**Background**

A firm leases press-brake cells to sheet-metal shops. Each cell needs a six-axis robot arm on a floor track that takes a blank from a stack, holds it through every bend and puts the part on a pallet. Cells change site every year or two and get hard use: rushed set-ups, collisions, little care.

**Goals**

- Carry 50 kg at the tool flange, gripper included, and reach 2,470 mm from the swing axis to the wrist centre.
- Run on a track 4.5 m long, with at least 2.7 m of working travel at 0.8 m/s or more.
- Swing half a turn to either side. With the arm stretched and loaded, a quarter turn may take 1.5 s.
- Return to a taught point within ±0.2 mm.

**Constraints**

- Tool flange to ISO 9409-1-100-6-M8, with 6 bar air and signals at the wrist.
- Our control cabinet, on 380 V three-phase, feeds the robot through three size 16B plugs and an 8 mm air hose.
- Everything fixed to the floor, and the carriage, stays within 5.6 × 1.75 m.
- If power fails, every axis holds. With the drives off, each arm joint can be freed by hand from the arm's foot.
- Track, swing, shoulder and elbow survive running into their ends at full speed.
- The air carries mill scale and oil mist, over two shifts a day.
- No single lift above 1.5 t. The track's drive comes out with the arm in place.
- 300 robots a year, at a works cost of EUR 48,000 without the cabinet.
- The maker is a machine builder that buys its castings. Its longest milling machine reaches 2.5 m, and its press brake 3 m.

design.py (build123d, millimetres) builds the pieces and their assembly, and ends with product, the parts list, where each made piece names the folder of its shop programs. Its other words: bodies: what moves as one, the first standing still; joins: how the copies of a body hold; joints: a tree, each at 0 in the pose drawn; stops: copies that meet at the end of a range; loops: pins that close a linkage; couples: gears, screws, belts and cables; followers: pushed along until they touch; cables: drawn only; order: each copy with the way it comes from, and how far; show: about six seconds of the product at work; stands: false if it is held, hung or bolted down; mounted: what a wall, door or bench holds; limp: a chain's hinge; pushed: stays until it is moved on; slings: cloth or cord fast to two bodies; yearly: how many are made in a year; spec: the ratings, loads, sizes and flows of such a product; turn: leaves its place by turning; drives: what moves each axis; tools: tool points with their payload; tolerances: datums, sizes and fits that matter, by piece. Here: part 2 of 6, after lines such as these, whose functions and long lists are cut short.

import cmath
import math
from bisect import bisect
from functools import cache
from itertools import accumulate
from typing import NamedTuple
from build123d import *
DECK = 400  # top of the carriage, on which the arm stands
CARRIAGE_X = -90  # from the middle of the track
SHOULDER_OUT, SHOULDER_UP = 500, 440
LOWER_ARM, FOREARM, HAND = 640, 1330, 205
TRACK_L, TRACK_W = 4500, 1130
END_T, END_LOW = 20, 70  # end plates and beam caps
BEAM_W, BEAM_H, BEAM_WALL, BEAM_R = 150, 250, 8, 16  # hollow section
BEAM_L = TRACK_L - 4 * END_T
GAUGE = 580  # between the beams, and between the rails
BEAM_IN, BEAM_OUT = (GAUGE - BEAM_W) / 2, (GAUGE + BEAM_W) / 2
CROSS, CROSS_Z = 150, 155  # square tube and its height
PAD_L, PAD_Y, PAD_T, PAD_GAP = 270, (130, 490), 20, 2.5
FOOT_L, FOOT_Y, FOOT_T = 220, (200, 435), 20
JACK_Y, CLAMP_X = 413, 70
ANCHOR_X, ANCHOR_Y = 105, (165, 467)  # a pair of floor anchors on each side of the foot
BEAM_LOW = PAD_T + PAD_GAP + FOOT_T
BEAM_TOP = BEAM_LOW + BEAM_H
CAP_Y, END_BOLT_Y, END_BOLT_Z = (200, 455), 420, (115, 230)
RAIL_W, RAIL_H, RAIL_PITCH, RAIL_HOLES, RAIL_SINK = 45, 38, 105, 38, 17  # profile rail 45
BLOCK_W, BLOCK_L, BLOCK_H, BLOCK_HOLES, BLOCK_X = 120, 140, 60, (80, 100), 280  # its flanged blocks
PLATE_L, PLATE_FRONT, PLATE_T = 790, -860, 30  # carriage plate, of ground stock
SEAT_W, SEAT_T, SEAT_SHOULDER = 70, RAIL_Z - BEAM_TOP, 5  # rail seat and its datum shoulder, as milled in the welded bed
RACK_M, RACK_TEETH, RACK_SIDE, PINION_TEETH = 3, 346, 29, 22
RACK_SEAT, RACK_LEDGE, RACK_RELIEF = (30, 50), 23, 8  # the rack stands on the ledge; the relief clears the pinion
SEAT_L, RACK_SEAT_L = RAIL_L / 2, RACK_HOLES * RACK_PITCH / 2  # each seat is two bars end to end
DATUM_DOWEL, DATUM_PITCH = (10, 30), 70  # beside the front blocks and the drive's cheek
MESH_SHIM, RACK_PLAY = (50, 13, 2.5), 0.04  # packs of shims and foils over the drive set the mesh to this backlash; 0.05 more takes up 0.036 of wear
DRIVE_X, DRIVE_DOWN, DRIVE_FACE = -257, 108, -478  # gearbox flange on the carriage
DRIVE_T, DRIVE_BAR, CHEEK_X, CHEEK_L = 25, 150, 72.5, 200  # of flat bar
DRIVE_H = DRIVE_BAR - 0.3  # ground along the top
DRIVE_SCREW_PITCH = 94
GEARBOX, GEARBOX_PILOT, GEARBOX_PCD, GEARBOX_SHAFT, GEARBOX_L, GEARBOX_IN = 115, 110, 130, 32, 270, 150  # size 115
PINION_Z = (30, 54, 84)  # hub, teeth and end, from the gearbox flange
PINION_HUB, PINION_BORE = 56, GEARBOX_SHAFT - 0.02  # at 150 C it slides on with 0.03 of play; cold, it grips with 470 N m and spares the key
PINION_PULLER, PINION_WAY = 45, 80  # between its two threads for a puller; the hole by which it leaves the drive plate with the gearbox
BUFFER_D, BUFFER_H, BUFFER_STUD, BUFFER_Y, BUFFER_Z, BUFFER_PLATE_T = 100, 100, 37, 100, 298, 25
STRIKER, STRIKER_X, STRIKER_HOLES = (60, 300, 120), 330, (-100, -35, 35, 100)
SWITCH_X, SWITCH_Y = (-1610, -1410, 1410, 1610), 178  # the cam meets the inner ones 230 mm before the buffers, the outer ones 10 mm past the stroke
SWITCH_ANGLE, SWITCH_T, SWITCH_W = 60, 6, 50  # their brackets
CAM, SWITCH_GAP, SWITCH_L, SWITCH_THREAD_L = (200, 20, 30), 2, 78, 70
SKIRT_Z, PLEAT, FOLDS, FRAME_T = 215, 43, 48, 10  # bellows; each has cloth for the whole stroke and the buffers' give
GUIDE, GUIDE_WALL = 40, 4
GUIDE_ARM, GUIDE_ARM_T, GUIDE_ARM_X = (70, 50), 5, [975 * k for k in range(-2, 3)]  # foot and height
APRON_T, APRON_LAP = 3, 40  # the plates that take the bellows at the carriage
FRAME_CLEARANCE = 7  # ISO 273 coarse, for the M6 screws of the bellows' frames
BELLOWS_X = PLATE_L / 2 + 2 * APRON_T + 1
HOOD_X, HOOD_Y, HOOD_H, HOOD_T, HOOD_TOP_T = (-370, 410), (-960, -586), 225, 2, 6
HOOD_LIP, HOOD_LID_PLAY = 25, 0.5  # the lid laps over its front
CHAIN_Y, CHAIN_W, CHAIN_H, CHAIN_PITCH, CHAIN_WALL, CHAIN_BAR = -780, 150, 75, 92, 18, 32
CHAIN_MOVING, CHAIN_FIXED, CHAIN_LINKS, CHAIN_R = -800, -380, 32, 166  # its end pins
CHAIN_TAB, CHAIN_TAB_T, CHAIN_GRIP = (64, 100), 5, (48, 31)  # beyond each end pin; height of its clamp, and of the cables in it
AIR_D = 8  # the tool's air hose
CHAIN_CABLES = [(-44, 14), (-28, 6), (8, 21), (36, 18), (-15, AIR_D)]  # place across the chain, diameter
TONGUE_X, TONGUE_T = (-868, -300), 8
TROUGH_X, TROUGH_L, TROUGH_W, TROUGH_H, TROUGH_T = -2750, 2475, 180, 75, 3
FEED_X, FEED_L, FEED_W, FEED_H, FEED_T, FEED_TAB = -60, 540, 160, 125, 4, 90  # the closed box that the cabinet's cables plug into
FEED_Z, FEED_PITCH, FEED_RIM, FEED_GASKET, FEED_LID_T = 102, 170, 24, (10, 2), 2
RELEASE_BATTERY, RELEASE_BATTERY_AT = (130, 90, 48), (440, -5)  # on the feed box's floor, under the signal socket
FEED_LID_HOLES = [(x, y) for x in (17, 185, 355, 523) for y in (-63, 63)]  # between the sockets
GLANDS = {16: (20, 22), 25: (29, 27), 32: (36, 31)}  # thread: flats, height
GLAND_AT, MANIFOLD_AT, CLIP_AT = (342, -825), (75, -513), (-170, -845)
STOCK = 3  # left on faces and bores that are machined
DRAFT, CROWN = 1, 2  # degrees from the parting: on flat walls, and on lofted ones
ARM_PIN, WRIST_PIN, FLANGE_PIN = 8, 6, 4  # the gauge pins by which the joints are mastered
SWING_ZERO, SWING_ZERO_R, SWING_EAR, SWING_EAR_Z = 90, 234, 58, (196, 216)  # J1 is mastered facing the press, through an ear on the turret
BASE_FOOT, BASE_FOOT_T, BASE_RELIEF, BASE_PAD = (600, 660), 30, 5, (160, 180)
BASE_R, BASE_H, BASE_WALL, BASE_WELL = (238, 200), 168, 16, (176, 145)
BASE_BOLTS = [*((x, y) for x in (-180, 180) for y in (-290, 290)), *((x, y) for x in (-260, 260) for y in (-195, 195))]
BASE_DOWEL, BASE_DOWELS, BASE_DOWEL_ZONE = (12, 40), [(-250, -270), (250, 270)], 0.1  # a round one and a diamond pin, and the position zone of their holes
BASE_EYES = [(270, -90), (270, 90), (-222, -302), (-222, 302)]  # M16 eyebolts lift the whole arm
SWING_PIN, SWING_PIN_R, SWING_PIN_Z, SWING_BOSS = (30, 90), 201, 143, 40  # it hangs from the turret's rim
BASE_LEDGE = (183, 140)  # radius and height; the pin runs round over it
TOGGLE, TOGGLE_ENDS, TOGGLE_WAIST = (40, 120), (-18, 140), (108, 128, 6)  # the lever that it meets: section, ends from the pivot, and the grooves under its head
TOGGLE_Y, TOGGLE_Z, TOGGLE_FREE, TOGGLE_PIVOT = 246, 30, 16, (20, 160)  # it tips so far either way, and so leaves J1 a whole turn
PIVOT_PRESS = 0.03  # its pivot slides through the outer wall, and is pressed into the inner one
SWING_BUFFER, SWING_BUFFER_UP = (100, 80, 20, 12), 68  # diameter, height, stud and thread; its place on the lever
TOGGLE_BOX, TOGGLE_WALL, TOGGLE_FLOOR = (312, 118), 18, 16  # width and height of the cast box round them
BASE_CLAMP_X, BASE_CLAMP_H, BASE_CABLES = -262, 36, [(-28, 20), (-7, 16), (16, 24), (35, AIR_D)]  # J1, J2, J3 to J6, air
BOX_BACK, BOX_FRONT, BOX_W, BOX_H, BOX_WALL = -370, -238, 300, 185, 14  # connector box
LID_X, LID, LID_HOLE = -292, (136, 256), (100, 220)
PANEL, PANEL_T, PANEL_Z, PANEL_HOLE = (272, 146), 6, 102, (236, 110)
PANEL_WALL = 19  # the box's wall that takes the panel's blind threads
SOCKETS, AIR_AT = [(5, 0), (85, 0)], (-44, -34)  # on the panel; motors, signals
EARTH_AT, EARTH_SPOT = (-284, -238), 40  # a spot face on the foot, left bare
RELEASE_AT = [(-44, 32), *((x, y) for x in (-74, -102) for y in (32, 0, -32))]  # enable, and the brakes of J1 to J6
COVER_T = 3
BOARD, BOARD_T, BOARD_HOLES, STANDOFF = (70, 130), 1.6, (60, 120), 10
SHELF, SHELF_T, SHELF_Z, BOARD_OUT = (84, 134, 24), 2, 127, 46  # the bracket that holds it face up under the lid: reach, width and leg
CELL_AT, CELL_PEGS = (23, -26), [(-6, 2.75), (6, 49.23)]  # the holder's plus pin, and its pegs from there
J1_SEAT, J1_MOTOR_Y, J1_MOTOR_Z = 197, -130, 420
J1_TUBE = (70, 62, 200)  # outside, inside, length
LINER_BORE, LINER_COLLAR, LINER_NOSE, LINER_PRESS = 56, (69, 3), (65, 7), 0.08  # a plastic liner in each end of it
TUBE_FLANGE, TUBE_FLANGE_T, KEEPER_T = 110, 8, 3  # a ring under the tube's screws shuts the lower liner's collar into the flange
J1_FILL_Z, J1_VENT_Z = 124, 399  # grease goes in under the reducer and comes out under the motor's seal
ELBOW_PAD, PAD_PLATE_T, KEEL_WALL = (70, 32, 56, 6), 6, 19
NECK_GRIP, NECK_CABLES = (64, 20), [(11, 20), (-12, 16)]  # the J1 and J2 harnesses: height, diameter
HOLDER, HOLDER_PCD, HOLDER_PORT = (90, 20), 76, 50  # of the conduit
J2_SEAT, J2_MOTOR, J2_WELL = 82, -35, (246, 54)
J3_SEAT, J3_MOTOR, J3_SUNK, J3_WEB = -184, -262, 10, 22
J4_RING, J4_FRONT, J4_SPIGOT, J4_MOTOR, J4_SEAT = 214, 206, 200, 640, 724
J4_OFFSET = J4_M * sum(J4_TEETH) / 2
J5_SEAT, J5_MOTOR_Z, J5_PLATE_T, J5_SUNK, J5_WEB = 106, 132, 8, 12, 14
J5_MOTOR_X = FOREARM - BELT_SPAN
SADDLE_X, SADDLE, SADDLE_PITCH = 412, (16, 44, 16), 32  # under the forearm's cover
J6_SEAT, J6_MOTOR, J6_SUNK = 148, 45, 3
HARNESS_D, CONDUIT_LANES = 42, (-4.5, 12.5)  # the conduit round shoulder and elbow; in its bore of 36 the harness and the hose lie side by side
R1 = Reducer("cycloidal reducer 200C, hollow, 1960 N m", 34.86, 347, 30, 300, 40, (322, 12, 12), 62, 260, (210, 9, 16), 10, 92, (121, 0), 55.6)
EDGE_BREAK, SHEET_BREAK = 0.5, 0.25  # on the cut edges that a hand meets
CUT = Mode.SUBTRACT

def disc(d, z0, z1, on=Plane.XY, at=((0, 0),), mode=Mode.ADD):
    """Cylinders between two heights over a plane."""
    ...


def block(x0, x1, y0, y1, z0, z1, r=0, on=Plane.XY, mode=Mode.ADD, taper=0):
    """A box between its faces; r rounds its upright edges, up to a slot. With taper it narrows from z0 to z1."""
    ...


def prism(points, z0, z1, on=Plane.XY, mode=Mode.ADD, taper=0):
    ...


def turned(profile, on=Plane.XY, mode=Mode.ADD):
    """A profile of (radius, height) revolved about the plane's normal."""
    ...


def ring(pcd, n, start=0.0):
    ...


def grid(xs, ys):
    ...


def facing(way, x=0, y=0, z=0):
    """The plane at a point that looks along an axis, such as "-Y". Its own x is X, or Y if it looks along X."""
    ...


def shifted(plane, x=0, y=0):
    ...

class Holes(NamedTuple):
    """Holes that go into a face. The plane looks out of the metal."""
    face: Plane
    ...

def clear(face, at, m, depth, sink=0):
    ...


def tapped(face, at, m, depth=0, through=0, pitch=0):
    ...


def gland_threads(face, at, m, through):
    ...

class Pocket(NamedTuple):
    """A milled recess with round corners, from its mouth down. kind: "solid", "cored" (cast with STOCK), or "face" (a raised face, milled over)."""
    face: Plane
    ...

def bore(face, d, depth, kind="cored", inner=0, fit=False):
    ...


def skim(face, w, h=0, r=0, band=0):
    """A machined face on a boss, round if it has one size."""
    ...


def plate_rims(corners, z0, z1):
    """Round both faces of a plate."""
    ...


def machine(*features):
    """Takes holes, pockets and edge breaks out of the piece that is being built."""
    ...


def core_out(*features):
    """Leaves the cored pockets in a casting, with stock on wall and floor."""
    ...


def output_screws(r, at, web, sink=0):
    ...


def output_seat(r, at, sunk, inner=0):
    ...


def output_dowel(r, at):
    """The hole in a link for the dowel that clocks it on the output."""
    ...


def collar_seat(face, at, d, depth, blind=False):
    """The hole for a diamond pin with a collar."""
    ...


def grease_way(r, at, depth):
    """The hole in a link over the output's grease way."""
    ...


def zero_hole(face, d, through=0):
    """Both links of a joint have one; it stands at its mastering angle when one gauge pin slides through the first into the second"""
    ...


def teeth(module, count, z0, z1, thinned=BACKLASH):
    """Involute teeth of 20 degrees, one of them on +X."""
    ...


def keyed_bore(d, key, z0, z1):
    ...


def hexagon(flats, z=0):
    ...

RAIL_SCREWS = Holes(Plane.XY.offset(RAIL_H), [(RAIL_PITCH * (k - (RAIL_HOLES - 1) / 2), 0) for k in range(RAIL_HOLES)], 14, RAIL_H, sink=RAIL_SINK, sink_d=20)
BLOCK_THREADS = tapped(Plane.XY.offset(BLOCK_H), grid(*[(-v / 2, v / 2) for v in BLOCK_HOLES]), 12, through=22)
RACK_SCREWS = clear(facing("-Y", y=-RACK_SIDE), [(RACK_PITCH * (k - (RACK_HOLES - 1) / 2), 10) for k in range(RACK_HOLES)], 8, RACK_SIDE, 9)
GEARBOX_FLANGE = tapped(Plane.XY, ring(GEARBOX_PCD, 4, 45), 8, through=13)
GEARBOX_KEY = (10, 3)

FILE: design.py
def pad_screws(size):
    long, _, high, m = size
    return clear(Plane.XY.offset(high), grid((-long / 4, long / 4), [0]), m, high, high - PAD_PLATE_T)


@cache
def make_stop_pad(size):
    """Its steel back plate is drawn as one with it"""
    long, wide, high, _ = size
    with BuildPart() as pad:
        block(-long / 2, long / 2, -wide / 2, wide / 2, 0, high, 4)
        machine(pad_screws(size))
    return pad.part


@cache
def make_switch():
    """Its face is z = 0."""
    with BuildPart() as switch:
        turned([(0, -SWITCH_L), (4, -SWITCH_L), (4, -SWITCH_THREAD_L - 3), (6, -SWITCH_THREAD_L - 2), (6, -2), (5.2, -2), (5.2, 0), (0, 0)])
    return switch.part


EDGE = TRACK_W / 2 - PLEAT / 2
BELLOWS_HOLES = [(0, -PLEAT / 2), *grid((-EDGE, EDGE), (-40, -130))]  # from the top of the deck


FRAME_THREADS = tapped(facing("+X", FRAME_T), BELLOWS_HOLES, 6, through=FRAME_T)


def arch(inset, thick):
    """The section of a cover over the bed: a roof with two skirts."""
    y, low = TRACK_W / 2 - inset, SKIRT_Z - DECK
    return [(-y, low), (-y, -inset), (y, -inset), (y, low), (y - thick, low), (y - thick, -inset - thick), (thick - y, -inset - thick), (thick - y, low)]


@cache
def make_bellows(length):
    step = (length - 2 * FRAME_T) / (2 * FOLDS)
    folds = [Wire.make_polygon([(FRAME_T + k * step, y, z) for y, z in arch(0 if k % 2 else PLEAT - 6, 3)]) for k in range(2 * FOLDS + 1)]
    with BuildPart() as bellows:
        add(Solid.make_loft(folds, ruled=True))
    return bellows.part


@cache
def make_bellows_frame():
    with BuildPart() as frame:
        prism(arch(0, PLEAT), 0, FRAME_T, facing("+X"))
        machine(FRAME_THREADS)
    return frame.part


CHAIN_LOW, CHAIN_HIGH = TROUGH_T + CHAIN_H / 2, DECK + TONGUE_T + CHAIN_H / 2
CHAIN_FOOT = grid([sum(CHAIN_TAB) / 2], (-62, 62))  # screws through clamp and tab, tightened to 3 N m
GRIP_SCREWS = clear(Plane.XY.offset(CHAIN_GRIP[0]), CHAIN_FOOT, 6, CHAIN_GRIP[0])


def chain_tab(fixed):
    """The top of an end's tab. The fixed one lies on a tapped plate in the trough."""
    return CHAIN_TAB_T + TONGUE_T * fixed - CHAIN_H / 2


def chain_laps(rear=True, front=True):
    """Side plates and crossbars, from the rear pin along X. The inner laps carry the pins; the outer ones take those of the next link."""
    half, side, middle, lap = CHAIN_H / 2, CHAIN_W / 2, CHAIN_PITCH / 2, CHAIN_WALL / 2
    for way in (-1, 1):
        plate, wall = facing("-Y"), (way * (side - CHAIN_WALL), way * side)
        block(half + 0.5, CHAIN_PITCH - half - 0.5, -half, half, *wall, on=plate)
        block(middle - CHAIN_BAR / 2, middle + CHAIN_BAR / 2, *(v * (side - CHAIN_WALL) for v in (-1, 1)), way * (half - 8), way * (half - 1.5))
        if rear:
            block(0, middle, -half, half, wall[0], way * (side - lap - 0.2), on=plate)
            disc(CHAIN_H, wall[0], way * (side - lap - 0.2), plate)
            disc(19.8, wall[0], way * (side - 1), plate)
        if front:
            block(middle, CHAIN_PITCH, -half, half, way * (side - lap), wall[1], on=plate)
            disc(CHAIN_H, way * (side - lap), wall[1], plate, [(CHAIN_PITCH, 0)])
            disc(20, *wall, plate, [(CHAIN_PITCH, 0)], CUT)


@cache
def make_chain_link():
    with BuildPart() as link:
        chain_laps()
    return link.part


@cache
def make_chain_end(fixed):
    """Half a link with a foot; its pin is on the origin, and the chain leaves toward -X."""
    with BuildPart() as half:
        chain_laps(rear=not fixed, front=fixed)
    with BuildPart() as end:
        add(half.part.mirror(Plane.YZ.offset(CHAIN_PITCH / 2)) if fixed else half.part)
        block(CHAIN_H / 2 + 2, CHAIN_TAB[1], -CHAIN_W / 2, CHAIN_W / 2, chain_tab(fixed) - CHAIN_TAB_T, chain_tab(fixed))
        machine(clear(Plane.XY.offset(chain_tab(fixed)), CHAIN_FOOT, 6, CHAIN_TAB_T))
    return end.part


@cache
def make_chain_clamp():
    """The strain relief on each end's tab. Its two halves are drawn as one"""
    with BuildPart() as clamp:
        block(CHAIN_TAB[0] + 3, CHAIN_TAB[1] - 3, 5 - CHAIN_W / 2, CHAIN_W / 2 - 5, 0, CHAIN_GRIP[0], 4)
        for y, d in CHAIN_CABLES:
            disc(d, *CHAIN_TAB, facing("+X"), [(y, CHAIN_GRIP[1])], CUT)
        machine(GRIP_SCREWS)
    return clamp.part


@cache
def make_gland(m, d):
    """Tightened on a cable of diameter d."""
    flats, height = GLANDS[m]
    with BuildPart() as gland:
        turned([(0, -8), (m / 2 - 0.7, -8), (m / 2, -7.3), (m / 2, 8), (flats / 2 - 0.5, 8), (flats / 2 - 0.5, height, 0.2 * flats), (0, height)])
        extrude(hexagon(flats), 6.5)
        extrude(hexagon(flats, 8), height / 3)
        disc(d, -8, height, mode=CUT)
    return gland.part


UNION_ENDS = (14, -22)


@cache
def make_air_union():
    """A hose pushes into each end."""
    top, low = UNION_ENDS
    with BuildPart() as union:
        turned([(0, low), (6.5, low), (6.5, low + 4), (8, low + 5), (8, 10), (6.5, 10), (6.5, top), (0, top)])
        extrude(hexagon(19), 7)
        disc(AIR_D - 2, low, top, mode=CUT)
        for end in UNION_ENDS:
            disc(AIR_D, end, end - math.copysign(16, end), mode=CUT)
    return union.part


BUTTON_BACK, PANEL_THREAD_L = 33, 15


@cache
def make_release_button():
    """Its cap lies flush in the bezel."""
    with BuildPart() as button:
        turned([(0, 7 - BUTTON_BACK), (7, 7 - BUTTON_BACK), (7, -PANEL_THREAD_L), (8, -PANEL_THREAD_L), (8, 0), (9, 0), (9, 1.4), (8.4, 2), (6.5, 2), (6.5, 0.5), (6, 0.5), (6, 1.8), (0, 1.8)])
        block(-4, 4, -2, 2, -BUTTON_BACK, 7 - BUTTON_BACK)  # its two terminals
    return button.part


@cache
def make_tool_socket():
    """Its contacts aren't drawn"""
    with BuildPart() as socket:
        turned([(0, -PANEL_THREAD_L), (7.3, -PANEL_THREAD_L), (8, 0.7 - PANEL_THREAD_L), (8, 0), (7.5, 0), (7.5, 13), (6, 13), (6, 5), (4, 5), (4, 12), (0, 12)])
        extrude(hexagon(19), 4)
    return socket.part


BASE_CLAMP_SCREWS = clear(Plane.XY.offset(BASE_CLAMP_H), [(0, -48), (0, 48)], 6, BASE_CLAMP_H)


@cache
def make_base_clamp():
    """Its two halves are drawn as one"""
    with BuildPart() as clamp:
        block(-15, 15, -56, 56, 0, BASE_CLAMP_H, 4)
        for y, d in BASE_CABLES:
            disc(d, -15, 15, facing("+X"), [(y, BASE_CLAMP_H / 2)], CUT)
        machine(BASE_CLAMP_SCREWS)
    return clamp.part


@cache
def make_neck_grip():
    d, long = NECK_GRIP
    with BuildPart() as grip:
        turned([(0, 0), (d / 2 - 1, 0), (d / 2 + 0.8, 3), (d / 2 + 0.8, long), (0, long)])
        for y, cable_d in NECK_CABLES:
            disc(cable_d, 0, long, at=[(0, y)], mode=CUT)
    return grip.part


HOLDER_SCREWS = clear(Plane.XY.offset(8), ring(HOLDER_PCD, 4, 45), 5, 8)


@cache
def make_conduit_holder():
    """It grips the conduit's end, and the harness and hose in it. Its two halves are drawn as one"""
    d, high = HOLDER
    with BuildPart() as holder:
        turned([(HARNESS_D / 2, 0), (d / 2, 0), (d / 2, 8), (HARNESS_D / 2 + 10, 8), (HARNESS_D / 2 + 10, high, 2), (HARNESS_D / 2, high, 6)])
        machine(HOLDER_SCREWS)
    return holder.part


SADDLE_THREADS = tapped(Plane.XY, grid([0], (-SADDLE_PITCH / 2, SADDLE_PITCH / 2)), 4, through=SADDLE[2])


@cache
def make_lead_saddle():
    long, wide, high = SADDLE
    with BuildPart() as saddle:
        block(-long / 2, long / 2, -wide / 2, wide / 2, -high, 0, 4)
        block(-long, long, -9, 9, 4 - high, 0, mode=CUT)
        machine(SADDLE_THREADS)
    return saddle.part


def clamp_screws(d):
    return clear(Plane.XY.offset(d + 12), [(0, -d / 2 - 7), (0, d / 2 + 7)], 6, d + 12)


@cache
def make_clamp(d):
    """A plastic clamp for a cable that runs along X. Its two halves are drawn as one"""
    with BuildPart() as clamp:
        block(-15, 15, -d / 2 - 15, d / 2 + 15, 0, d + 12, 4)
        disc(d, -15, 15, facing("+X", z=d / 2 + 6), mode=CUT)
        machine(clamp_screws(d))
    return clamp.part


MANIFOLD_SCREWS = clear(Plane.XY.offset(20), [(-46, 0), (46, 0)], 5, 20)
MANIFOLD_PORTS = [16 * k for k in range(-2, 3)]


@cache
def make_manifold():
    with BuildPart() as manifold:
        block(-54, 54, -12, 12, 0, 20, 2)
        disc(10, 12, 28, facing("+Y"), [(x, -10) for x in MANIFOLD_PORTS])
        turned([(0, 20), (5.5, 20), (5.5, 26), (2.5, 28), (3.3, 33), (2, 36), (0, 36)])  # nipple
        machine(MANIFOLD_SCREWS)
    return manifold.part


SOCKET_SCREWS = clear(Plane.XY.offset(5), grid((-51.5, 51.5), (-16, 16)), 4, 5)  # heavy-duty connector, size 16B
SOCKET_CUTOUT, SOCKET_DEPTH = (86, 35), 14
SOCKET_LEVER = [(29, 11), (40, 11), (66, 46), (66, 55), (52, 55), (31, 46)]


@cache
def make_socket():
    """Its contacts and the hooks of its two locking levers aren't drawn"""
    with BuildPart() as socket:
        block(-56.5, 56.5, -21.5, 21.5, 0, 5, 4)
        block(-46.5, 46.5, -21.5, 21.5, 5, 29, 5)
        block(-40, 40, -16, 16, -SOCKET_DEPTH, 0, 2)
        for side in (-1, 1):
            for cheek in ((-25, -22), (22, 25)):
                prism([(side * x, z, 3) for x, z in SOCKET_LEVER], *cheek, facing("-Y"))
            disc(7, -24, 24, facing("-Y"), [(side * 36, 17), (side * 61, 50)])  # pivot and grip
        block(-39, 39, -15, 15, 14, 29, 2, mode=CUT)
        machine(SOCKET_SCREWS)
    return socket.part


@cache
def make_hood_plug():
    with BuildPart() as plug:
        block(-38.9, 38.9, -14.9, 14.9, 15, 29, 2)
        prism([(-46.5, 29), (46.5, 29), (46.5, 96, 16), (-46.5, 96, 16)], -21.5, 21.5, facing("-Y"))
        disc(9, -26, 26, facing("-Y"), [(-26, 40), (26, 40)])  # pegs for the locking levers
        extrude(hexagon(36, 96), 9)
        turned([(0, 105), (17, 105), (17, 130, 7), (0, 130)])
    return plug.part


# ---------------------------------------------------------------- bed
TOP = Plane.XY
PAD_THREADS = tapped(TOP.offset(PAD_T), [(-CLAMP_X, JACK_Y), (CLAMP_X, JACK_Y)], 16, through=PAD_T)
PAD_ANCHORS = Holes(TOP.offset(PAD_T), grid((-ANCHOR_X, ANCHOR_X), ANCHOR_Y), 18, PAD_T)  # for M16 floor anchors, which aren't drawn
FOOT_JACK = tapped(TOP.offset(FOOT_T), [(0, JACK_Y)], 20, through=FOOT_T)
FOOT_CLAMPS = clear(TOP.offset(FOOT_T), PAD_THREADS.at, 16, FOOT_T)


def rectangle(x0, x1, y0, y1, r=0):
    return [(x, y, r) if r else (x, y) for x, y in ((x0, y0), (x1, y0), (x1, y1), (x0, y1))]


def centred(w, h, r=0, x=0, y=0):
    return rectangle(x - w / 2, x + w / 2, y - h / 2, y + h / 2, r)


PAD = rectangle(-PAD_L / 2, PAD_L / 2, *PAD_Y, 8)
FOOT = rectangle(-FOOT_L / 2, FOOT_L / 2, *FOOT_Y, 8)


@cache
def make_floor_pad():
    with BuildPart() as pad:
        prism(PAD, 0, PAD_T)
        machine(PAD_THREADS, PAD_ANCHORS)
    return pad.part


@cache
def make_foot_plate():
    with BuildPart() as foot:
        prism(FOOT, 0, FOOT_T)
        machine(FOOT_JACK, FOOT_CLAMPS)
    return foot.part


def tube(w, h, wall, r, length):
    """A hollow section along X."""
    block(-w / 2, w / 2, -h / 2, h / 2, -length / 2, length / 2, r, facing("+X"))
    block(wall - w / 2, w / 2 - wall, wall - h / 2, h / 2 - wall, -length / 2, length / 2, r - wall, facing("+X"), CUT)


@cache
def make_beam():
    with BuildPart() as beam:
        tube(BEAM_W, BEAM_H, BEAM_WALL, BEAM_R, BEAM_L)
    return beam.part


CROSS_VENT = Holes(facing("-Z", z=-CROSS / 2), [(0, 0)], 8, BEAM_WALL)


@cache
def make_cross_member():
    with BuildPart() as member:
        tube(CROSS, CROSS, BEAM_WALL, BEAM_R, 2 * BEAM_IN)
        machine(CROSS_VENT)
    return member.part


CAP_Z = sum(END_BOLT_Z) / 2
CAP = rectangle(*CAP_Y, BEAM_LOW - 8 - CAP_Z, CAP_Z - BEAM_LOW + 8, 8)
CAP_THREADS = tapped(TOP.offset(END_T), [(END_BOLT_Y, z - CAP_Z) for z in END_BOLT_Z], 20, through=END_T)
CAP_VENT = Holes(TOP.offset(END_T), [(GAUGE / 2, 0)], 20, END_T)


@cache
def make_beam_cap():
    with BuildPart() as cap:
        prism(CAP, 0, END_T)
        machine(CAP_THREADS, CAP_VENT)
    return cap.part


END_PLATE = rectangle(-TRACK_W / 2, TRACK_W / 2, END_LOW, DECK, 4)
END_BOLTS = clear(TOP.offset(END_T), grid((-END_BOLT_Y, END_BOLT_Y), END_BOLT_Z), 20, END_T)
END_SCREWS = Holes(TOP.offset(END_T), [(y, DECK + z) for y, z in BELLOWS_HOLES], FRAME_CLEARANCE, END_T)
END_RIMS = plate_rims(END_PLATE, 0, END_T)


@cache
def make_end_plate():
    with BuildPart() as plate:
        prism(END_PLATE, 0, END_T)
        machine(END_BOLTS, END_SCREWS, *END_RIMS)
    return plate.part


SEAT_THREADS = tapped(TOP.offset(SEAT_T), [(x - SEAT_L / 2, y) for x, y in RAIL_SCREWS.at if x > 0], 12, through=SEAT_T)


@cache
def make_rail_seat():
    with BuildPart() as seat:
        block(-SEAT_L / 2, SEAT_L / 2, -SEAT_W / 2, SEAT_W / 2, 0, SEAT_T)
        block(-SEAT_L / 2, SEAT_L / 2, -SEAT_W / 2, -RAIL_W / 2, SEAT_T, SEAT_T + SEAT_SHOULDER)
        machine(SEAT_THREADS)
    return seat.part


RACK_THREADS = tapped(TOP.offset(RACK_SEAT[0]), [(x - RACK_SEAT_L / 2, y) for x, y in RACK_SCREWS.at if x > 0], 8, through=RACK_SEAT[0])


@cache
def make_rack_seat():
    """The top of its ledge is y = 0."""
    (thick, wide), half = RACK_SEAT, RACK_SEAT_L / 2
    with BuildPart() as seat:
        block(-half, half, -RACK_LEDGE, wide - RACK_LEDGE, 0, thick + SEAT_SHOULDER)
        block(-half, half, 0, wide, thick, wide, mode=CUT)
        block(-half, half, wide - RACK_LEDGE - RACK_RELIEF, wide, thick - SEAT_SHOULDER, wide, mode=CUT)
        machine(RACK_THREADS)
    return seat.part


def angle(side, wall, length):
    """An angle along X with its corner on the axis."""
    prism([(0, 0), (side, 0), (side, wall), (wall, wall), (wall, side), (0, side)], -length / 2, length / 2, facing("+X"))


GUIDE_L, GUIDE_Y = TRACK_L - 2 * END_T - 4, TRACK_W / 2 + 6
GUIDE_ARM_L = GUIDE_Y - GUIDE_WALL - BEAM_OUT


@cache
def make_bellows_guide():
    with BuildPart() as guide:
        angle(GUIDE, GUIDE_WALL, GUIDE_L)
    return guide.part


@cache
def make_guide_arm():
    (foot, high), t = GUIDE_ARM, GUIDE_ARM_T
    with BuildPart() as arm:
        prism([(0, 0, 2 * t), (foot, 0), (foot, t), (t, t, t), (t, GUIDE_ARM_L), (0, GUIDE_ARM_L)], 0, high)
    return arm.part


BUFFER_PLATE = rectangle(-BEAM_IN, BEAM_IN, 120, BUFFER_Z + BUFFER_D / 2 + 2)
BUFFER_HOLES = clear(TOP.offset(BUFFER_PLATE_T), [(-BUFFER_Y, BUFFER_Z), (BUFFER_Y, BUFFER_Z)], 12, BUFFER_PLATE_T)
SHACKLE_HOLES = Holes(BUFFER_HOLES.face, grid((-172, 172), [BUFFER_Z + 22]), 26, BUFFER_PLATE_T)  # the bed is lifted by these


@cache
def make_buffer_plate():
    with BuildPart() as plate:
        prism(BUFFER_PLATE, 0, BUFFER_PLATE_T)
        machine(BUFFER_HOLES, SHACKLE_HOLES)
    return plate.part


SWITCH_Z, SWITCH_FACE = BEAM_TOP - BEAM_R - 1, DECK - PLATE_T - CAM[2] - SWITCH_GAP
SWITCH_THREAD = tapped(facing("-Z"), [(0, SWITCH_Y - BEAM_IN)], 12, through=SWITCH_T, pitch=1)


@cache
def make_switch_bracket():
    with BuildPart() as bracket:
        angle(SWITCH_ANGLE, SWITCH_T, SWITCH_W)
        machine(SWITCH_THREAD)
    return bracket.part


CHAIN_ANCHOR = rectangle(CHAIN_TAB[0], CHAIN_TAB[1] + 2, -CHAIN_W / 2, CHAIN_W / 2, 3)
CHAIN_THREADS = tapped(TOP.offset(TONGUE_T), CHAIN_FOOT, 6, through=TONGUE_T)


@cache
def make_chain_anchor():
    with BuildPart() as anchor:
        prism(CHAIN_ANCHOR, 0, TONGUE_T)
        machine(CHAIN_THREADS)
    return anchor.part


# countersunk, so that the chain passes over the floor screws, which aren't drawn
TROUGH_ANCHORS = Holes(TOP.offset(TROUGH_T), [(x, 0) for x in (140, TROUGH_L / 2, TROUGH_L - 140)], 9, TROUGH_T, cone=13)


@cache
def make_trough():
    y, t = TROUGH_W / 2, TROUGH_T
    with BuildPart() as trough:
        prism([(-y, TROUGH_H), (-y, 0, 2 * t), (y, 0, 2 * t), (y, TROUGH_H), (y - t, TROUGH_H), (y - t, t, t), (t - y, t, t), (t - y, TROUGH_H)], 0, TROUGH_L, facing("+X"))
        ends = trough.edges().group_by(Axis.X)
        chamfer({*trough.edges().group_by(Axis.Z)[-1], *ends[0], *ends[-1]}, SHEET_BREAK)  # too long for tumbler and router, it is deburred by hand
        machine(TROUGH_ANCHORS)
    return trough.part


# The feed box stands on the trough's floor, and is welded to it all round. Its sockets look toward the bed, over the trough's wall
FEED_FACE = facing("+Y", FEED_L / 2, FEED_W / 2, FEED_Z)
FEED_SOCKETS = grid((-FEED_PITCH, 0, FEED_PITCH), [0])
FEED_THREADS = tapped(FEED_FACE, [(x + u, y + v) for x, y in FEED_SOCKETS for u, v in SOCKET_SCREWS.at], 4, through=FEED_T)
AIR_INLET = gland_threads(FEED_FACE, [(20 - FEED_L / 2 - FEED_TAB, 0)], 16, FEED_T)
FEED_NEAR, FEED_FAR = Plane((0, 0, 0), (0, 0, 1), (-1, 0, 0)), facing("+X", FEED_L)
# the glands of the chain's cables, in the order of their lanes; those of the four switch leads and the bed's earth lead
CHAIN_GLANDS = [gland_threads(FEED_NEAR, [at], m, FEED_T) for at, m in (((44, -50), 25), ((84, -32), 16), ((44, -3), 32), ((44, 48), 32))]
LEAD_GLANDS = gland_threads(FEED_FAR, grid([28 * k for k in range(-2, 3)], [FEED_Z - 6]), 16, FEED_T)
FEED_BACK = FEED_W / 2 - FEED_T
FEED_INSIDE = [(FEED_L - FEED_T, FEED_BACK), (FEED_L - FEED_T, -FEED_BACK, FEED_T), (FEED_T, -FEED_BACK, FEED_T), (FEED_T, FEED_BACK)]


def feed_outline(inset):
    return centred(FEED_L - 2 * inset, FEED_W - 2 * inset, 2 * FEED_T, FEED_L / 2)


FEED_LID_SCREWS = clear(TOP.offset(FEED_LID_T), FEED_LID_HOLES, 5, FEED_LID_T)
FEED_RIM_THREADS = tapped(TOP.offset(FEED_T), FEED_LID_SCREWS.at, 5, through=FEED_T)


@cache
def make_feed_plate():
    with BuildPart() as plate:
        block(-FEED_TAB, FEED_L, FEED_BACK, FEED_W / 2, 0, FEED_H)
        for x, y in FEED_SOCKETS:
            prism(centred(*SOCKET_CUTOUT, 2, x, y), -FEED_T, 0, FEED_FACE, CUT)
        machine(FEED_THREADS, AIR_INLET)
    return plate.part


@cache
def make_feed_wall():
    with BuildPart() as wall:
        prism([(0, FEED_BACK), (0, -FEED_W / 2, 2 * FEED_T), (FEED_L, -FEED_W / 2, 2 * FEED_T), (FEED_L, FEED_BACK), *FEED_INSIDE], 0, FEED_H)
        machine(*CHAIN_GLANDS, LEAD_GLANDS)
    return wall.part


@cache
def make_feed_rim():
    with BuildPart() as rim:
        prism(FEED_INSIDE, 0, FEED_T)
        prism(feed_outline(FEED_RIM), 0, FEED_T, mode=CUT)
        machine(FEED_RIM_THREADS)
    return rim.part


@cache
def make_feed_gasket():
    with BuildPart() as gasket:
        prism(feed_outline(0), 0, FEED_GASKET[1])
        prism(feed_outline(FEED_GASKET[0]), 0, FEED_GASKET[1], mode=CUT)
    return gasket.part


@cache
def make_release_battery():
    """Its cells and charger are drawn as one with the case"""
    with BuildPart() as battery:
        prism(centred(*RELEASE_BATTERY[:2], 4), 0, RELEASE_BATTERY[2])
    return battery.part


@cache
def make_feed_lid():
    with BuildPart() as lid:
        prism(feed_outline(0), 0, FEED_LID_T)
        machine(FEED_LID_SCREWS)
    return lid.part


# ---------------------------------------------------------------- carriage; its origin is on J1, in the top of the plate
BLOCKS = grid((-BLOCK_X, BLOCK_X), (-GAUGE / 2, GAUGE / 2))
DRIVE_TOP_Y = [DRIVE_FACE + DRIVE_T / 2 - k * DRIVE_SCREW_PITCH for k in range(3)]
APRON_HOLES = [(PLATE_L / 2 - APRON_LAP / 2, y) for y in (-520, -400, 400, 520)]
PLATE = rectangle(-PLATE_L / 2, PLATE_L / 2, PLATE_FRONT, TRACK_W / 2, 10)
BLOCK_SCREWS = clear(TOP, [(x + u, y + v) for x, y in BLOCKS for u, v in BLOCK_THREADS.at], 12, PLATE_T, 13)
DRIVE_SCREWS = clear(TOP, grid((DRIVE_X - CHEEK_X, DRIVE_X + CHEEK_X), DRIVE_TOP_Y), 12, PLATE_T, 13)
STRIKER_SCREWS = clear(TOP, grid((-STRIKER_X, STRIKER_X), STRIKER_HOLES), 12, PLATE_T, 13)
CAM_SCREWS = clear(TOP, [(-70, SWITCH_Y), (70, SWITCH_Y)], 8, PLATE_T, 13)
HOOD_SCREWS = clear(TOP, [(-120, -620), (290, -620), (-80, -790), (270, -790)], 6, PLATE_T, 7)
TONGUE_SCREWS = clear(TOP.offset(TONGUE_T), grid((-372, -324), (CHAIN_Y - 30, CHAIN_Y + 30)), 8, TONGUE_T)
GREASE_HOLES = Holes(TOP, [(MANIFOLD_AT[0] + 1.5 * x, -400) for x in MANIFOLD_PORTS], 8, PLATE_T)

CLIP_D = 14
DATUM_PAIR = (-DATUM_PITCH / 2, DATUM_PITCH / 2)
DATUMS = [*((x + u, -(GAUGE + BLOCK_W + DATUM_DOWEL[0]) / 2) for x in (-BLOCK_X, BLOCK_X) for u in DATUM_PAIR),
          *((DRIVE_X + CHEEK_X + (DRIVE_T + DATUM_DOWEL[0]) / 2, y + DRIVE_SCREW_PITCH / 2) for y in DRIVE_TOP_Y[1:])]
DATUM_HOLES = Holes(facing("-Z", z=-PLATE_T), [(x, -y) for x, y in DATUMS], DATUM_DOWEL[0], DATUM_DOWEL[1] / 2 + 4, "ream", True)
PLATE_HOLES = [BLOCK_SCREWS, DRIVE_SCREWS, STRIKER_SCREWS, CAM_SCREWS, HOOD_SCREWS, GREASE_HOLES,
               tapped(TOP, BASE_BOLTS, 20, through=PLATE_T), Holes(TOP, BASE_DOWELS[:1], BASE_DOWEL[0], PLATE_T, "ream"), collar_seat(TOP, BASE_DOWELS[1], BASE_DOWEL[0], PLATE_T), DATUM_HOLES,
               tapped(TOP, TONGUE_SCREWS.at, 8, through=PLATE_T), gland_threads(TOP, [GLAND_AT], 25, PLATE_T),
               tapped(TOP, [(way * x, y) for x, y in APRON_HOLES for way in (-1, 1)], 6),
               tapped(shifted(TOP, *MANIFOLD_AT), MANIFOLD_SCREWS.at, 5, 12), tapped(shifted(TOP, CLIP_AT[0], CLIP_AT[1] + 14), clamp_screws(CLIP_D).at, 6)]
PLATE_RIMS = plate_rims(PLATE, -PLATE_T, 0)


@cache
def make_carriage_plate():
    with BuildPart() as plate:
        prism(PLATE, -PLATE_T, 0)
        machine(*PLATE_HOLES, *PLATE_RIMS)
    return plate.part


STRIKER_THREADS = tapped(TOP, grid([0], STRIKER_HOLES), 12)
CAM_THREADS = tapped(TOP, [(x, 0) for x, _ in CAM_SCREWS.at], 8, 18)


@cache
def make_striker():
    with BuildPart() as striker:
        block(-STRIKER[0] / 2, STRIKER[0] / 2, -STRIKER[1] / 2, STRIKER[1] / 2, -STRIKER[2], 0)
        machine(STRIKER_THREADS)
    return striker.part


@cache
def make_switch_cam():
    with BuildPart() as cam:
        block(-CAM[0] / 2, CAM[0] / 2, -CAM[1] / 2, CAM[1] / 2, -CAM[2], 0)
        machine(CAM_THREADS)
    return cam.part


# The drive plate and its cheeks lie in the gearbox's frame, where -Y is up. They hang under the carriage on the shims that set the mesh,
# and with the hood and their six screws off, they slide out to the front along two dowels.
DRIVE_TOP, DRIVE_W = PLATE_T + MESH_SHIM[2] - DRIVE_DOWN, 2 * CHEEK_X + DRIVE_T
CHEEK_SCREWS = clear(TOP.offset(DRIVE_T), grid((-CHEEK_X, CHEEK_X), (-25, 50)), 10, DRIVE_T, 11)
GEARBOX_SCREWS = clear(TOP.offset(DRIVE_T), GEARBOX_FLANGE.at, 8, DRIVE_T, 9)
DRIVE_PLATE_CUTS = [bore(TOP.offset(DRIVE_T), PINION_WAY, DRIVE_T - 13, "solid"), CHEEK_SCREWS, GEARBOX_SCREWS, bore(facing("-Z"), GEARBOX_PILOT, 13, "solid", fit=True),
                    tapped(facing("-Y", y=DRIVE_TOP), [(-CHEEK_X, DRIVE_T / 2), (CHEEK_X, DRIVE_T / 2)], 12)]


@cache
def make_drive_plate():
    with BuildPart() as plate:
        block(-DRIVE_W / 2, DRIVE_W / 2, DRIVE_TOP, DRIVE_TOP + DRIVE_H, 0, DRIVE_T)
        machine(*DRIVE_PLATE_CUTS)
    return plate.part


CHEEK_CUTS = [tapped(TOP, [(0, y) for y in (-25, 50)], 10), tapped(facing("-Y", y=DRIVE_TOP), [(0, y - DRIVE_FACE) for y in DRIVE_TOP_Y[1:]], 12)]


@cache
def make_drive_cheek():
    with BuildPart() as cheek:
        block(-DRIVE_T / 2, DRIVE_T / 2, DRIVE_TOP, DRIVE_TOP + DRIVE_H, -CHEEK_L, 0)
        machine(*CHEEK_CUTS)
    return cheek.part


PULLER_THREADS = tapped(TOP.offset(PINION_Z[2]), ring(PINION_PULLER, 2, 90), 6)
PINION_WASHER, PINION_WASHER_T = 44, 8


@cache
def make_track_pinion():
    with BuildPart() as pinion:
        teeth(RACK_M, PINION_TEETH, *PINION_Z[1:], RACK_PLAY / 2)
        disc(PINION_HUB, *PINION_Z[:2])
        keyed_bore(PINION_BORE, GEARBOX_KEY, 0, PINION_Z[2])
        machine(PULLER_THREADS)
    return pinion.part


PINION_SCREW = clear(TOP.offset(PINION_WASHER_T), [(0, 0)], 12, PINION_WASHER_T)


@cache
def make_pinion_washer():
    with BuildPart() as washer:
        disc(PINION_WASHER, 0, PINION_WASHER_T)
        machine(PINION_SCREW)
    return washer.part


APRON_SCREWS = clear(TOP.offset(APRON_T), APRON_HOLES, 6, APRON_T)
APRON_BELLOWS = Holes(facing("-X", x=BELLOWS_X - APRON_T), [(y, -z) for y, z in BELLOWS_HOLES], FRAME_CLEARANCE, APRON_T)
APRON_BAND = PLEAT + 4


@cache
def make_bellows_plate():
    x, t, y = BELLOWS_X, APRON_T, TRACK_W / 2
    with BuildPart() as plate:
        prism([(PLATE_L / 2 - APRON_LAP, 0), (x - t, 0, t), (x - t, SKIRT_Z - DECK), (x, SKIRT_Z - DECK), (x, t, 2 * t), (PLATE_L / 2 - APRON_LAP, t)], -y, y, facing("-Y"))
        block(x - 2 * t, x + t, APRON_BAND - y, y - APRON_BAND, -DECK, -APRON_BAND, mode=CUT)
        machine(APRON_SCREWS, APRON_BELLOWS)
    return plate.part


TONGUE = rectangle(*TONGUE_X, CHAIN_Y - CHAIN_W / 2 - 4, CHAIN_Y + CHAIN_W / 2 + 4, 6)
TONGUE_THREADS = tapped(facing("+Z", CHAIN_MOVING - CARRIAGE_X, CHAIN_Y, TONGUE_T), CHAIN_FOOT, 6, through=TONGUE_T)
TONGUE_RIMS = plate_rims(TONGUE, 0, TONGUE_T)


@cache
def make_chain_tongue():
    with BuildPart() as tongue:
        prism(TONGUE, 0, TONGUE_T)
        machine(TONGUE_SCREWS, TONGUE_THREADS, *TONGUE_RIMS)
    return tongue.part


HOOD_FLOOR = [(HOOD_X[0], HOOD_Y[1]), (HOOD_X[0], HOOD_Y[0], 2 * HOOD_T), (HOOD_X[1], HOOD_Y[0], 2 * HOOD_T), (HOOD_X[1], HOOD_Y[1])]
HOOD_NOTCH = (DRIVE_X - DRIVE_W / 2 - 13, DRIVE_X + DRIVE_W / 2 + 13, DRIVE_FACE - CHEEK_L - 5)
HOOD_SLOT = (GLAND_AT[0] - 20, GLAND_AT[0] + 20, GLAND_AT[1] - 20)  # the hood slides off with the cable plugged in
HOOD_TOP = [*HOOD_FLOOR, (HOOD_SLOT[1], HOOD_Y[1]), (HOOD_SLOT[1], HOOD_SLOT[2], 15), (HOOD_SLOT[0], HOOD_SLOT[2], 15), (HOOD_SLOT[0], HOOD_Y[1]),
            (HOOD_NOTCH[1], HOOD_Y[1]), (HOOD_NOTCH[1], HOOD_NOTCH[2], 4), (HOOD_NOTCH[0], HOOD_NOTCH[2], 4), (HOOD_NOTCH[0], HOOD_Y[1])]
HOOD_THREADS = tapped(TOP.offset(HOOD_TOP_T), HOOD_SCREWS.at, 6, through=HOOD_TOP_T)
HOOD_WALL_H = HOOD_H - HOOD_T - HOOD_TOP_T
HOOD_WINDOW = (HOOD_X[1] - HOOD_X[0] - 2 * HOOD_LIP, HOOD_WALL_H - 2 * HOOD_LIP, 10)  # behind the lid, to the motor's plugs
HOOD_FRONT = facing("-Y", sum(HOOD_X) / 2, HOOD_Y[0], (HOOD_H - HOOD_LID_PLAY) / 2)
HOOD_LID = (HOOD_X[1] - HOOD_X[0] + 2 * HOOD_LID_PLAY, HOOD_H + HOOD_LID_PLAY)  # inside its lips
HOOD_LID_SCREWS = clear(facing("+Y", y=HOOD_LID[1] / 2 + HOOD_T), grid((-340, 0, 340), [HOOD_LIP / 2]), 4, HOOD_T)
HOOD_LID_THREADS = tapped(facing("+Z", sum(HOOD_X) / 2, HOOD_Y[0], HOOD_TOP_T), HOOD_LID_SCREWS.at, 4, through=HOOD_TOP_T)


@cache
def make_hood_wall():
    (x0, x1), (y0, y1), t = HOOD_X, HOOD_Y, HOOD_T
    with BuildPart() as wall:
        prism([*HOOD_FLOOR, (x1 - t, y1), (x1 - t, y0 + t, t), (x0 + t, y0 + t, t), (x0 + t, y1)], 0, HOOD_WALL_H)
        prism(centred(*HOOD_WINDOW), -t, 0, facing("-Y", (x0 + x1) / 2, y0, HOOD_WALL_H / 2), CUT)
    return wall.part


@cache
def make_hood_floor():
    with BuildPart() as floor:
        prism(HOOD_FLOOR, 0, HOOD_T)
    return floor.part


@cache
def make_hood_top():
    with BuildPart() as top:
        prism(HOOD_TOP, 0, HOOD_TOP_T)
        machine(HOOD_THREADS, HOOD_LID_THREADS)
    return top.part


@cache
def make_hood_lid():
    """A pan with open corners, whose bends begin at the hood's front, z = 0."""
    t = HOOD_T
    with BuildPart() as lid:
        for (across, along), end in ((HOOD_LID, facing("-Y")), (HOOD_LID[::-1], facing("+X"))):
            lip = [(across / 2 + t, 2 * t, 2 * t), (across / 2 + t, -HOOD_LIP), (across / 2, -HOOD_LIP), (across / 2, t, t)]
            prism([*lip, *((-u, *rest) for u, *rest in lip[::-1])], t - along / 2, along / 2 - t, end)
        machine(HOOD_LID_SCREWS)
    return lid.part


# ---------------------------------------------------------------- joints
# Each joint has the plane of its reducer's seat twice: in the link that carries the case, and in the link that the output turns.
CASE1 = OUT1 = facing("-Z", z=J1_SEAT)
CASE2, OUT2 = facing("+Y", SHOULDER_OUT, J2_SEAT, SHOULDER_UP), facing("-Z", z=-J2_SEAT)
CASE3, OUT3 = facing("+Z", LOWER_ARM, 0, J3_SEAT), facing("+Z", z=J3_SEAT)
CASE4 = OUT4 = facing("+X", J4_SEAT)
CASE5, OUT5 = facing("-Z", FOREARM, 0, J5_SEAT), facing("-Z", z=J5_SEAT)
CASE6 = facing("+X", J6_SEAT)
MOTOR1 = facing("-Z", 0, J1_MOTOR_Y, J1_MOTOR_Z)
MOTOR2 = Plane((SHOULDER_OUT, J2_MOTOR, SHOULDER_UP), (0, 0, -1), (0, 1, 0))
MOTOR3 = Plane((LOWER_ARM, 0, J3_MOTOR), (-1, 0, 0), (0, 0, 1))
MOTOR4 = Plane((J4_MOTOR, 0, J4_OFFSET), (0, 0, 1), (1, 0, 0))
MOTOR5 = Plane((J5_MOTOR_X, 0, J5_MOTOR_Z), (-1, 0, 0), (0, 0, 1))
MOTOR6 = Plane((J6_MOTOR, 0, 0), (0, 0, -1), (1, 0, 0))


def grease_ports(faces, depth, blind=False):
    """Threads for M10 x 1 taper plugs, and the passages under them. Each joint is filled on its output side, and vents behind the reducer"""
    return [cut for face in faces for cut in (tapped(face, [(0, 0)], 10, 13, pitch=1)._replace(blind=False), Holes(face, [(0, 0)], 9, depth, blind=blind))]


def radial(on, r, *angles):
    """Planes that look outward from the normal of a plane."""
    return [Plane(on.from_local_coords(at), on.z_dir, on.from_local_coords(at) - on.origin) for angle in angles for at in ring(2 * r, 1, angle)]


def hoist_thread(on, r, angle, m):
    """For a swivel ring, by which the link is lifted and turned over"""
    return tapped(*radial(on, r + 1, angle), [(0, 0)], m, 1.5 * m + 2)


# ---------------------------------------------------------------- base
def base_radius(z):
    """Of its cone."""
    return BASE_R[1] + (BASE_R[0] - 2 - BASE_R[1]) * (BASE_H - z) / (BASE_H - BASE_FOOT_T - 8)


BASE_WEB, BASE_PARTING, BOX_FLOOR = 22, BASE_RELIEF + 7, BASE_FOOT_T - 4
BASE_ROOF = J1_SEAT - R1.out - BASE_WEB  # its underside
BASE_PADS = grid(*[((size - pad) / -2, (size - pad) / 2) for size, pad in zip(BASE_FOOT, BASE_PAD)])
BASE_SCREWS = clear(TOP.offset(BASE_FOOT_T - 2), BASE_BOLTS, 20, BASE_FOOT_T - 2)
J1_OUT_SCREWS = output_screws(R1, OUT1, BASE_WEB)
TUBE_SCREWS = clear(facing("-Z", z=-TUBE_FLANGE_T), ring(92, 4, 45), 6, TUBE_FLANGE_T)
LID_FACE, PANEL_FACE = facing("+Z", LID_X, 0, BOX_H), Plane((BOX_BACK, 0, PANEL_Z), (0, -1, 0), (-1, 0, 0))
LID_SCREWS = clear(TOP.offset(COVER_T), [*grid((-59, 59), (-55, 55)), (0, -119), (0, 119)], 5, COVER_T)
PANEL_SCREWS = clear(TOP.offset(PANEL_T), grid((-100, 0, 100), (-64, 64)), 6, PANEL_T)
BASE_PORTS, BASE_CLAMP_FACE = radial(TOP.offset(J1_FILL_Z), round(base_radius(J1_FILL_Z)) + 2, 0), facing("+Z", BASE_CLAMP_X, 0, BOX_FLOOR)
EARTH_FACE, SHELF_AT = facing("+Z", *EARTH_AT, BASE_FOOT_T - 2), Plane((BOX_FRONT, 0, SHELF_Z), (-1, 0, 0), (0, 0, 1))
SHELF_SCREWS = clear(facing("+X", SHELF_T, 0, 9 - SHELF[2]), grid((-40, 40), [0]), 5, SHELF_T)
# the lever upright, with its Y up, and leaning on each buffer
TOGGLE_AXIS = facing("-Y", 0, TOGGLE_Y, TOGGLE_Z)
TOGGLE_LEANS = [(Plane(TOGGLE_AXIS.location * Rot(0, 0, -side * TOGGLE_FREE)), side) for side in (1, -1)]
TOGGLE_SEAT, TOGGLE_ROOM = TOGGLE[0] / 2 + SWING_BUFFER[1], TOGGLE[1] / 2 + 1
SWING_SEATS = [Plane(at.from_local_coords((side * TOGGLE_SEAT, SWING_BUFFER_UP)), at.z_dir, at.x_dir * -side) for at, side in TOGGLE_LEANS]
PIVOT_FACE = facing("+Y", 0, BASE_FOOT[1] / 2, TOGGLE_Z)
BASE_CUTS = [*(skim(facing("-Z", x, y), BASE_PAD[0] + 6, BASE_PAD[1] + 6, 12) for x, y in BASE_PADS),
             skim(facing("-Z", z=BASE_ROOF), 256, band=103), bore(TOP.offset(BASE_ROOF + BASE_WEB), J1_TUBE[0], BASE_WEB + STOCK + 1, inner=60, fit=True),
             J1_OUT_SCREWS, tapped(facing("-Z", z=BASE_ROOF), TUBE_SCREWS.at, 6), Holes(facing("-Z"), [(x, -y) for x, y in BASE_DOWELS], BASE_DOWEL[0], BASE_FOOT_T, "ream"),
             output_seat(R1, OUT1, BASE_WELL[1] - BASE_ROOF - BASE_WEB, 50), *(bore(facing("+Z", x, y, BASE_FOOT_T), 40, 2, "solid") for x, y in BASE_BOLTS), BASE_SCREWS,
             skim(LID_FACE, LID[0] + 8, LID[1] + 8, band=28), tapped(LID_FACE, LID_SCREWS.at, 5),
             skim(PANEL_FACE, PANEL[0] + 8, PANEL[1] + 8, 12, 28), tapped(PANEL_FACE, PANEL_SCREWS.at, 6), tapped(BASE_CLAMP_FACE, BASE_CLAMP_SCREWS.at, 6),
             output_dowel(R1, OUT1), zero_hole(facing("+Z", *ring(2 * SWING_ZERO_R, 1, SWING_EAR + SWING_ZERO)[0], BOX_H - 3), ARM_PIN),
             tapped(TOP.offset(BASE_FOOT_T), BASE_EYES[:2], 16, through=BASE_FOOT_T - BASE_RELIEF), tapped(TOP.offset(BASE_FOOT_T), BASE_EYES[2:], 16, through=BASE_FOOT_T),
             *(tapped(face, [(0, 0)], SWING_BUFFER[3]) for face in SWING_SEATS),
             Holes(PIVOT_FACE, [(0, 0)], TOGGLE_PIVOT[0], 2 * TOGGLE_WALL, "ream"), Holes(PIVOT_FACE, [(0, 0)], TOGGLE_PIVOT[0] - PIVOT_PRESS, TOGGLE_PIVOT[1] + 6, "ream"),
             bore(EARTH_FACE.offset(2), EARTH_SPOT, 2, "solid"), tapped(EARTH_FACE, [(0, 0)], 6), tapped(Plane(SHELF_AT.location * SHELF_SCREWS.face.offset(-SHELF_T).location), SHELF_SCREWS.at, 5),
             *grease_ports(BASE_PORTS, BASE_PORTS[0].origin.X - R1.grease[0] + 4, True), grease_way(R1, OUT1, BASE_ROOF + BASE_WEB - J1_FILL_Z)]


@cache
def base_outside():
    (r0, r1), side, drum, (collar, ledge) = BASE_R, BOX_W / 2, SWING_PIN_R + SWING_BOSS / 2, BASE_LEDGE
    with BuildPart() as rib:
        block(r1 - 10, 365, -9, 9, BASE_FOOT_T, 130, taper=DRAFT)
        prism([(r1, BASE_FOOT_T), (370, BASE_FOOT_T), (370, BASE_FOOT_T + 3), (r1, 125)], -10, 10, Plane.XZ, Mode.INTERSECT)
    with BuildPart() as base:
        block(BOX_BACK + 1, -150, -side - 1, side + 1, BASE_PARTING, BOX_H - 3, 12, taper=DRAFT)
        block(LID_X - LID[0] / 2, LID_X + LID[0] / 2, -LID[1] / 2, LID[1] / 2, BOX_H - 4, BOX_H + STOCK, LID[0] / 2, taper=DRAFT)
        block(-PANEL[0] / 2, PANEL[0] / 2, -PANEL[1] / 2, PANEL[1] / 2, -10, STOCK, 8, PANEL_FACE)
        turned([(0, ledge), (drum + 2, ledge, 3), (drum + 4, BOX_H + 10), (0, BOX_H + 10)], mode=CUT)  # room for the turret and its pin
        for z in (BASE_RELIEF, BASE_FOOT_T):
            prism(centred(*BASE_FOOT, 45), BASE_PARTING, z, taper=DRAFT)
        for x, y in BASE_PADS:
            prism(centred(BASE_PAD[0] - 6, BASE_PAD[1] - 6, 42, x, y), BASE_RELIEF, -STOCK, taper=DRAFT)
        turned([(0, BASE_FOOT_T), (r0 + 8, BASE_FOOT_T), (r0 - 2, BASE_FOOT_T + 8, 12), (base_radius(ledge), ledge, 4), (collar + 0.5, ledge, 2), (collar, BASE_H, 2), (0, BASE_H)])
        block(-TOGGLE_BOX[0] / 2, TOGGLE_BOX[0] / 2, 100, BASE_FOOT[1] / 2 - 1, BASE_PARTING, TOGGLE_BOX[1], 12, taper=DRAFT)
        with PolarLocations(0, 4, 45):  # ribs to the corners
            add(rib.part)
    return base.part


@cache
def base_casting():
    (r0, r1), wall, side, lean = BASE_R, BASE_WALL, BOX_W / 2, math.radians(TOGGLE_FREE)
    seat = lambda z: TOGGLE_SEAT / math.cos(lean) + (z - TOGGLE_Z) * math.tan(lean)
    half = [(TOGGLE[0] - 6, 0), (TOGGLE[0] - 6, TOGGLE_FLOOR), (seat(TOGGLE_FLOOR), TOGGLE_FLOOR, 4), (seat(BASE_H), BASE_H)]
    with BuildPart() as base:
        add(base_outside())
        turned([(0, -5), (r0 - wall, -5), (r0 - wall, BASE_FOOT_T), (r1 - 2, BASE_ROOF + 5, 20), (140, BASE_ROOF + 5, 10), (122, BASE_ROOF - STOCK), (0, BASE_ROOF - STOCK)], mode=CUT)
        block(110, r1 + 6, -14, 14, BASE_ROOF - STOCK, BASE_ROOF + 14)  # rib for the grease way
        block(-TOGGLE_BOX[0] / 2 + 4, TOGGLE_BOX[0] / 2 - 4, BASE_RELIEF - TOGGLE_Z, TOGGLE_BOX[1] - TOGGLE_Z, TOGGLE_ROOM + TOGGLE_WALL, 0, on=TOGGLE_AXIS)
        prism([*half, *((-x, *rest) for x, *rest in half[::-1])], -TOGGLE_ROOM, TOGGLE_ROOM, facing("-Y", y=TOGGLE_Y), CUT)  # it drains past the lever's foot
        turned([(0, BASE_WELL[1]), (BASE_WELL[0], BASE_WELL[1], 4), (BASE_WELL[0], BASE_H), (0, BASE_H)], mode=CUT)
        block(BOX_BACK + PANEL_WALL, BOX_FRONT, BOX_WALL - side, side - BOX_WALL, BOX_FLOOR, BOX_H - 3 - BOX_WALL, 12, mode=CUT)
        block(-85, 85, BOX_FLOOR, PANEL_Z, -250, -150, 20, facing("+X"), CUT)  # cable way into the box
        block(LID_X - LID_HOLE[0] / 2, LID_X + LID_HOLE[0] / 2, -LID_HOLE[1] / 2, LID_HOLE[1] / 2, BOX_H - 30, BOX_H + 10, LID_HOLE[0] / 2, mode=CUT)
        block(-PANEL_HOLE[0] / 2, PANEL_HOLE[0] / 2, -PANEL_HOLE[1] / 2, PANEL_HOLE[1] / 2, -30, 10, 10, PANEL_FACE, CUT)
        disc(J1_TUBE[0] - 2 * STOCK, 100, 150, mode=CUT)
        core_out(*BASE_CUTS)
    return base.part


@cache
def make_base():
    with BuildPart() as base:
        add(base_casting())
        machine(*BASE_CUTS)
    return base.part


BOARD_SCREWS = clear(facing("-Z", BOARD_OUT, 0, -SHELF_T), grid(*[(-v / 2, v / 2) for v in BOARD_HOLES]), 3, SHELF_T)


@cache
def make_board_bracket():
    (reach, wide, leg), t = SHELF, SHELF_T
    with BuildPart() as bracket:
        prism([(0, -leg), (t, -leg), (t, -t, t), (reach, -t), (reach, 0), (0, 0, 2 * t)], -wide / 2, wide / 2, facing("-Y"))
        machine(SHELF_SCREWS, BOARD_SCREWS)
    return bracket.part


@cache
def make_box_lid():
    with BuildPart() as lid:
        block(-LID[0] / 2, LID[0] / 2, -LID[1] / 2, LID[1] / 2, 0, COVER_T, LID[0] / 2)
        machine(LID_SCREWS)
    return lid.part


@cache
def make_service_board():
    with BuildPart() as board:
        prism(centred(*BOARD, 3), 0, BOARD_T)
        disc(3.2, 0, BOARD_T, at=BOARD_SCREWS.at, mode=CUT)
        disc(2.64, 0, BOARD_T, shifted(TOP, *CELL_AT), CELL_PEGS, CUT)
    return board.part


PANEL_THREADS = [tapped(TOP.offset(PANEL_T), [(x + v, y + u) for x, y in SOCKETS for u, v in SOCKET_SCREWS.at], 4, through=PANEL_T),
                 tapped(TOP.offset(PANEL_T), RELEASE_AT, 16, through=PANEL_T, pitch=1),
                 gland_threads(TOP.offset(PANEL_T), [AIR_AT], 16, PANEL_T)]


@cache
def make_connector_plate():
    with BuildPart() as plate:
        prism(centred(*PANEL, 8), 0, PANEL_T)
        for x, y in SOCKETS:
            prism(centred(*SOCKET_CUTOUT[::-1], 2, x, y), 0, PANEL_T, mode=CUT)
        machine(PANEL_SCREWS, *PANEL_THREADS)
    return plate.part


TOGGLE_HOLE = Holes(TOP.offset(TOGGLE[1] / 2), [(0, 0)], TOGGLE_PIVOT[0] + 0.25, TOGGLE[1])
TOGGLE_GROOVES = [Pocket(facing(way, side * TOGGLE[0] / 2, sum(TOGGLE_WAIST[:2]) / 2), TOGGLE_WAIST[1] - TOGGLE_WAIST[0], TOGGLE[1] + 20, 8, TOGGLE_WAIST[2], "solid", 10) for way, side in (("+X", 1), ("-X", -1))]


@cache
def make_swing_stop():
    with BuildPart() as lever:
        block(-TOGGLE[0] / 2, TOGGLE[0] / 2, *TOGGLE_ENDS, -TOGGLE[1] / 2, TOGGLE[1] / 2)
        machine(*TOGGLE_GROOVES, TOGGLE_HOLE)
    return lever.part


def sleeve(size, od):
    """The profile of a cable tube, with a lead-in for the seal."""
    _, inside, length = size
    return [(inside / 2, 0), (od / 2, 0), (od / 2, length - 2.5), (od / 2 - 0.8, length), (inside / 2, length)]


LINER_SEAT = LINER_COLLAR[1] - TUBE_FLANGE_T
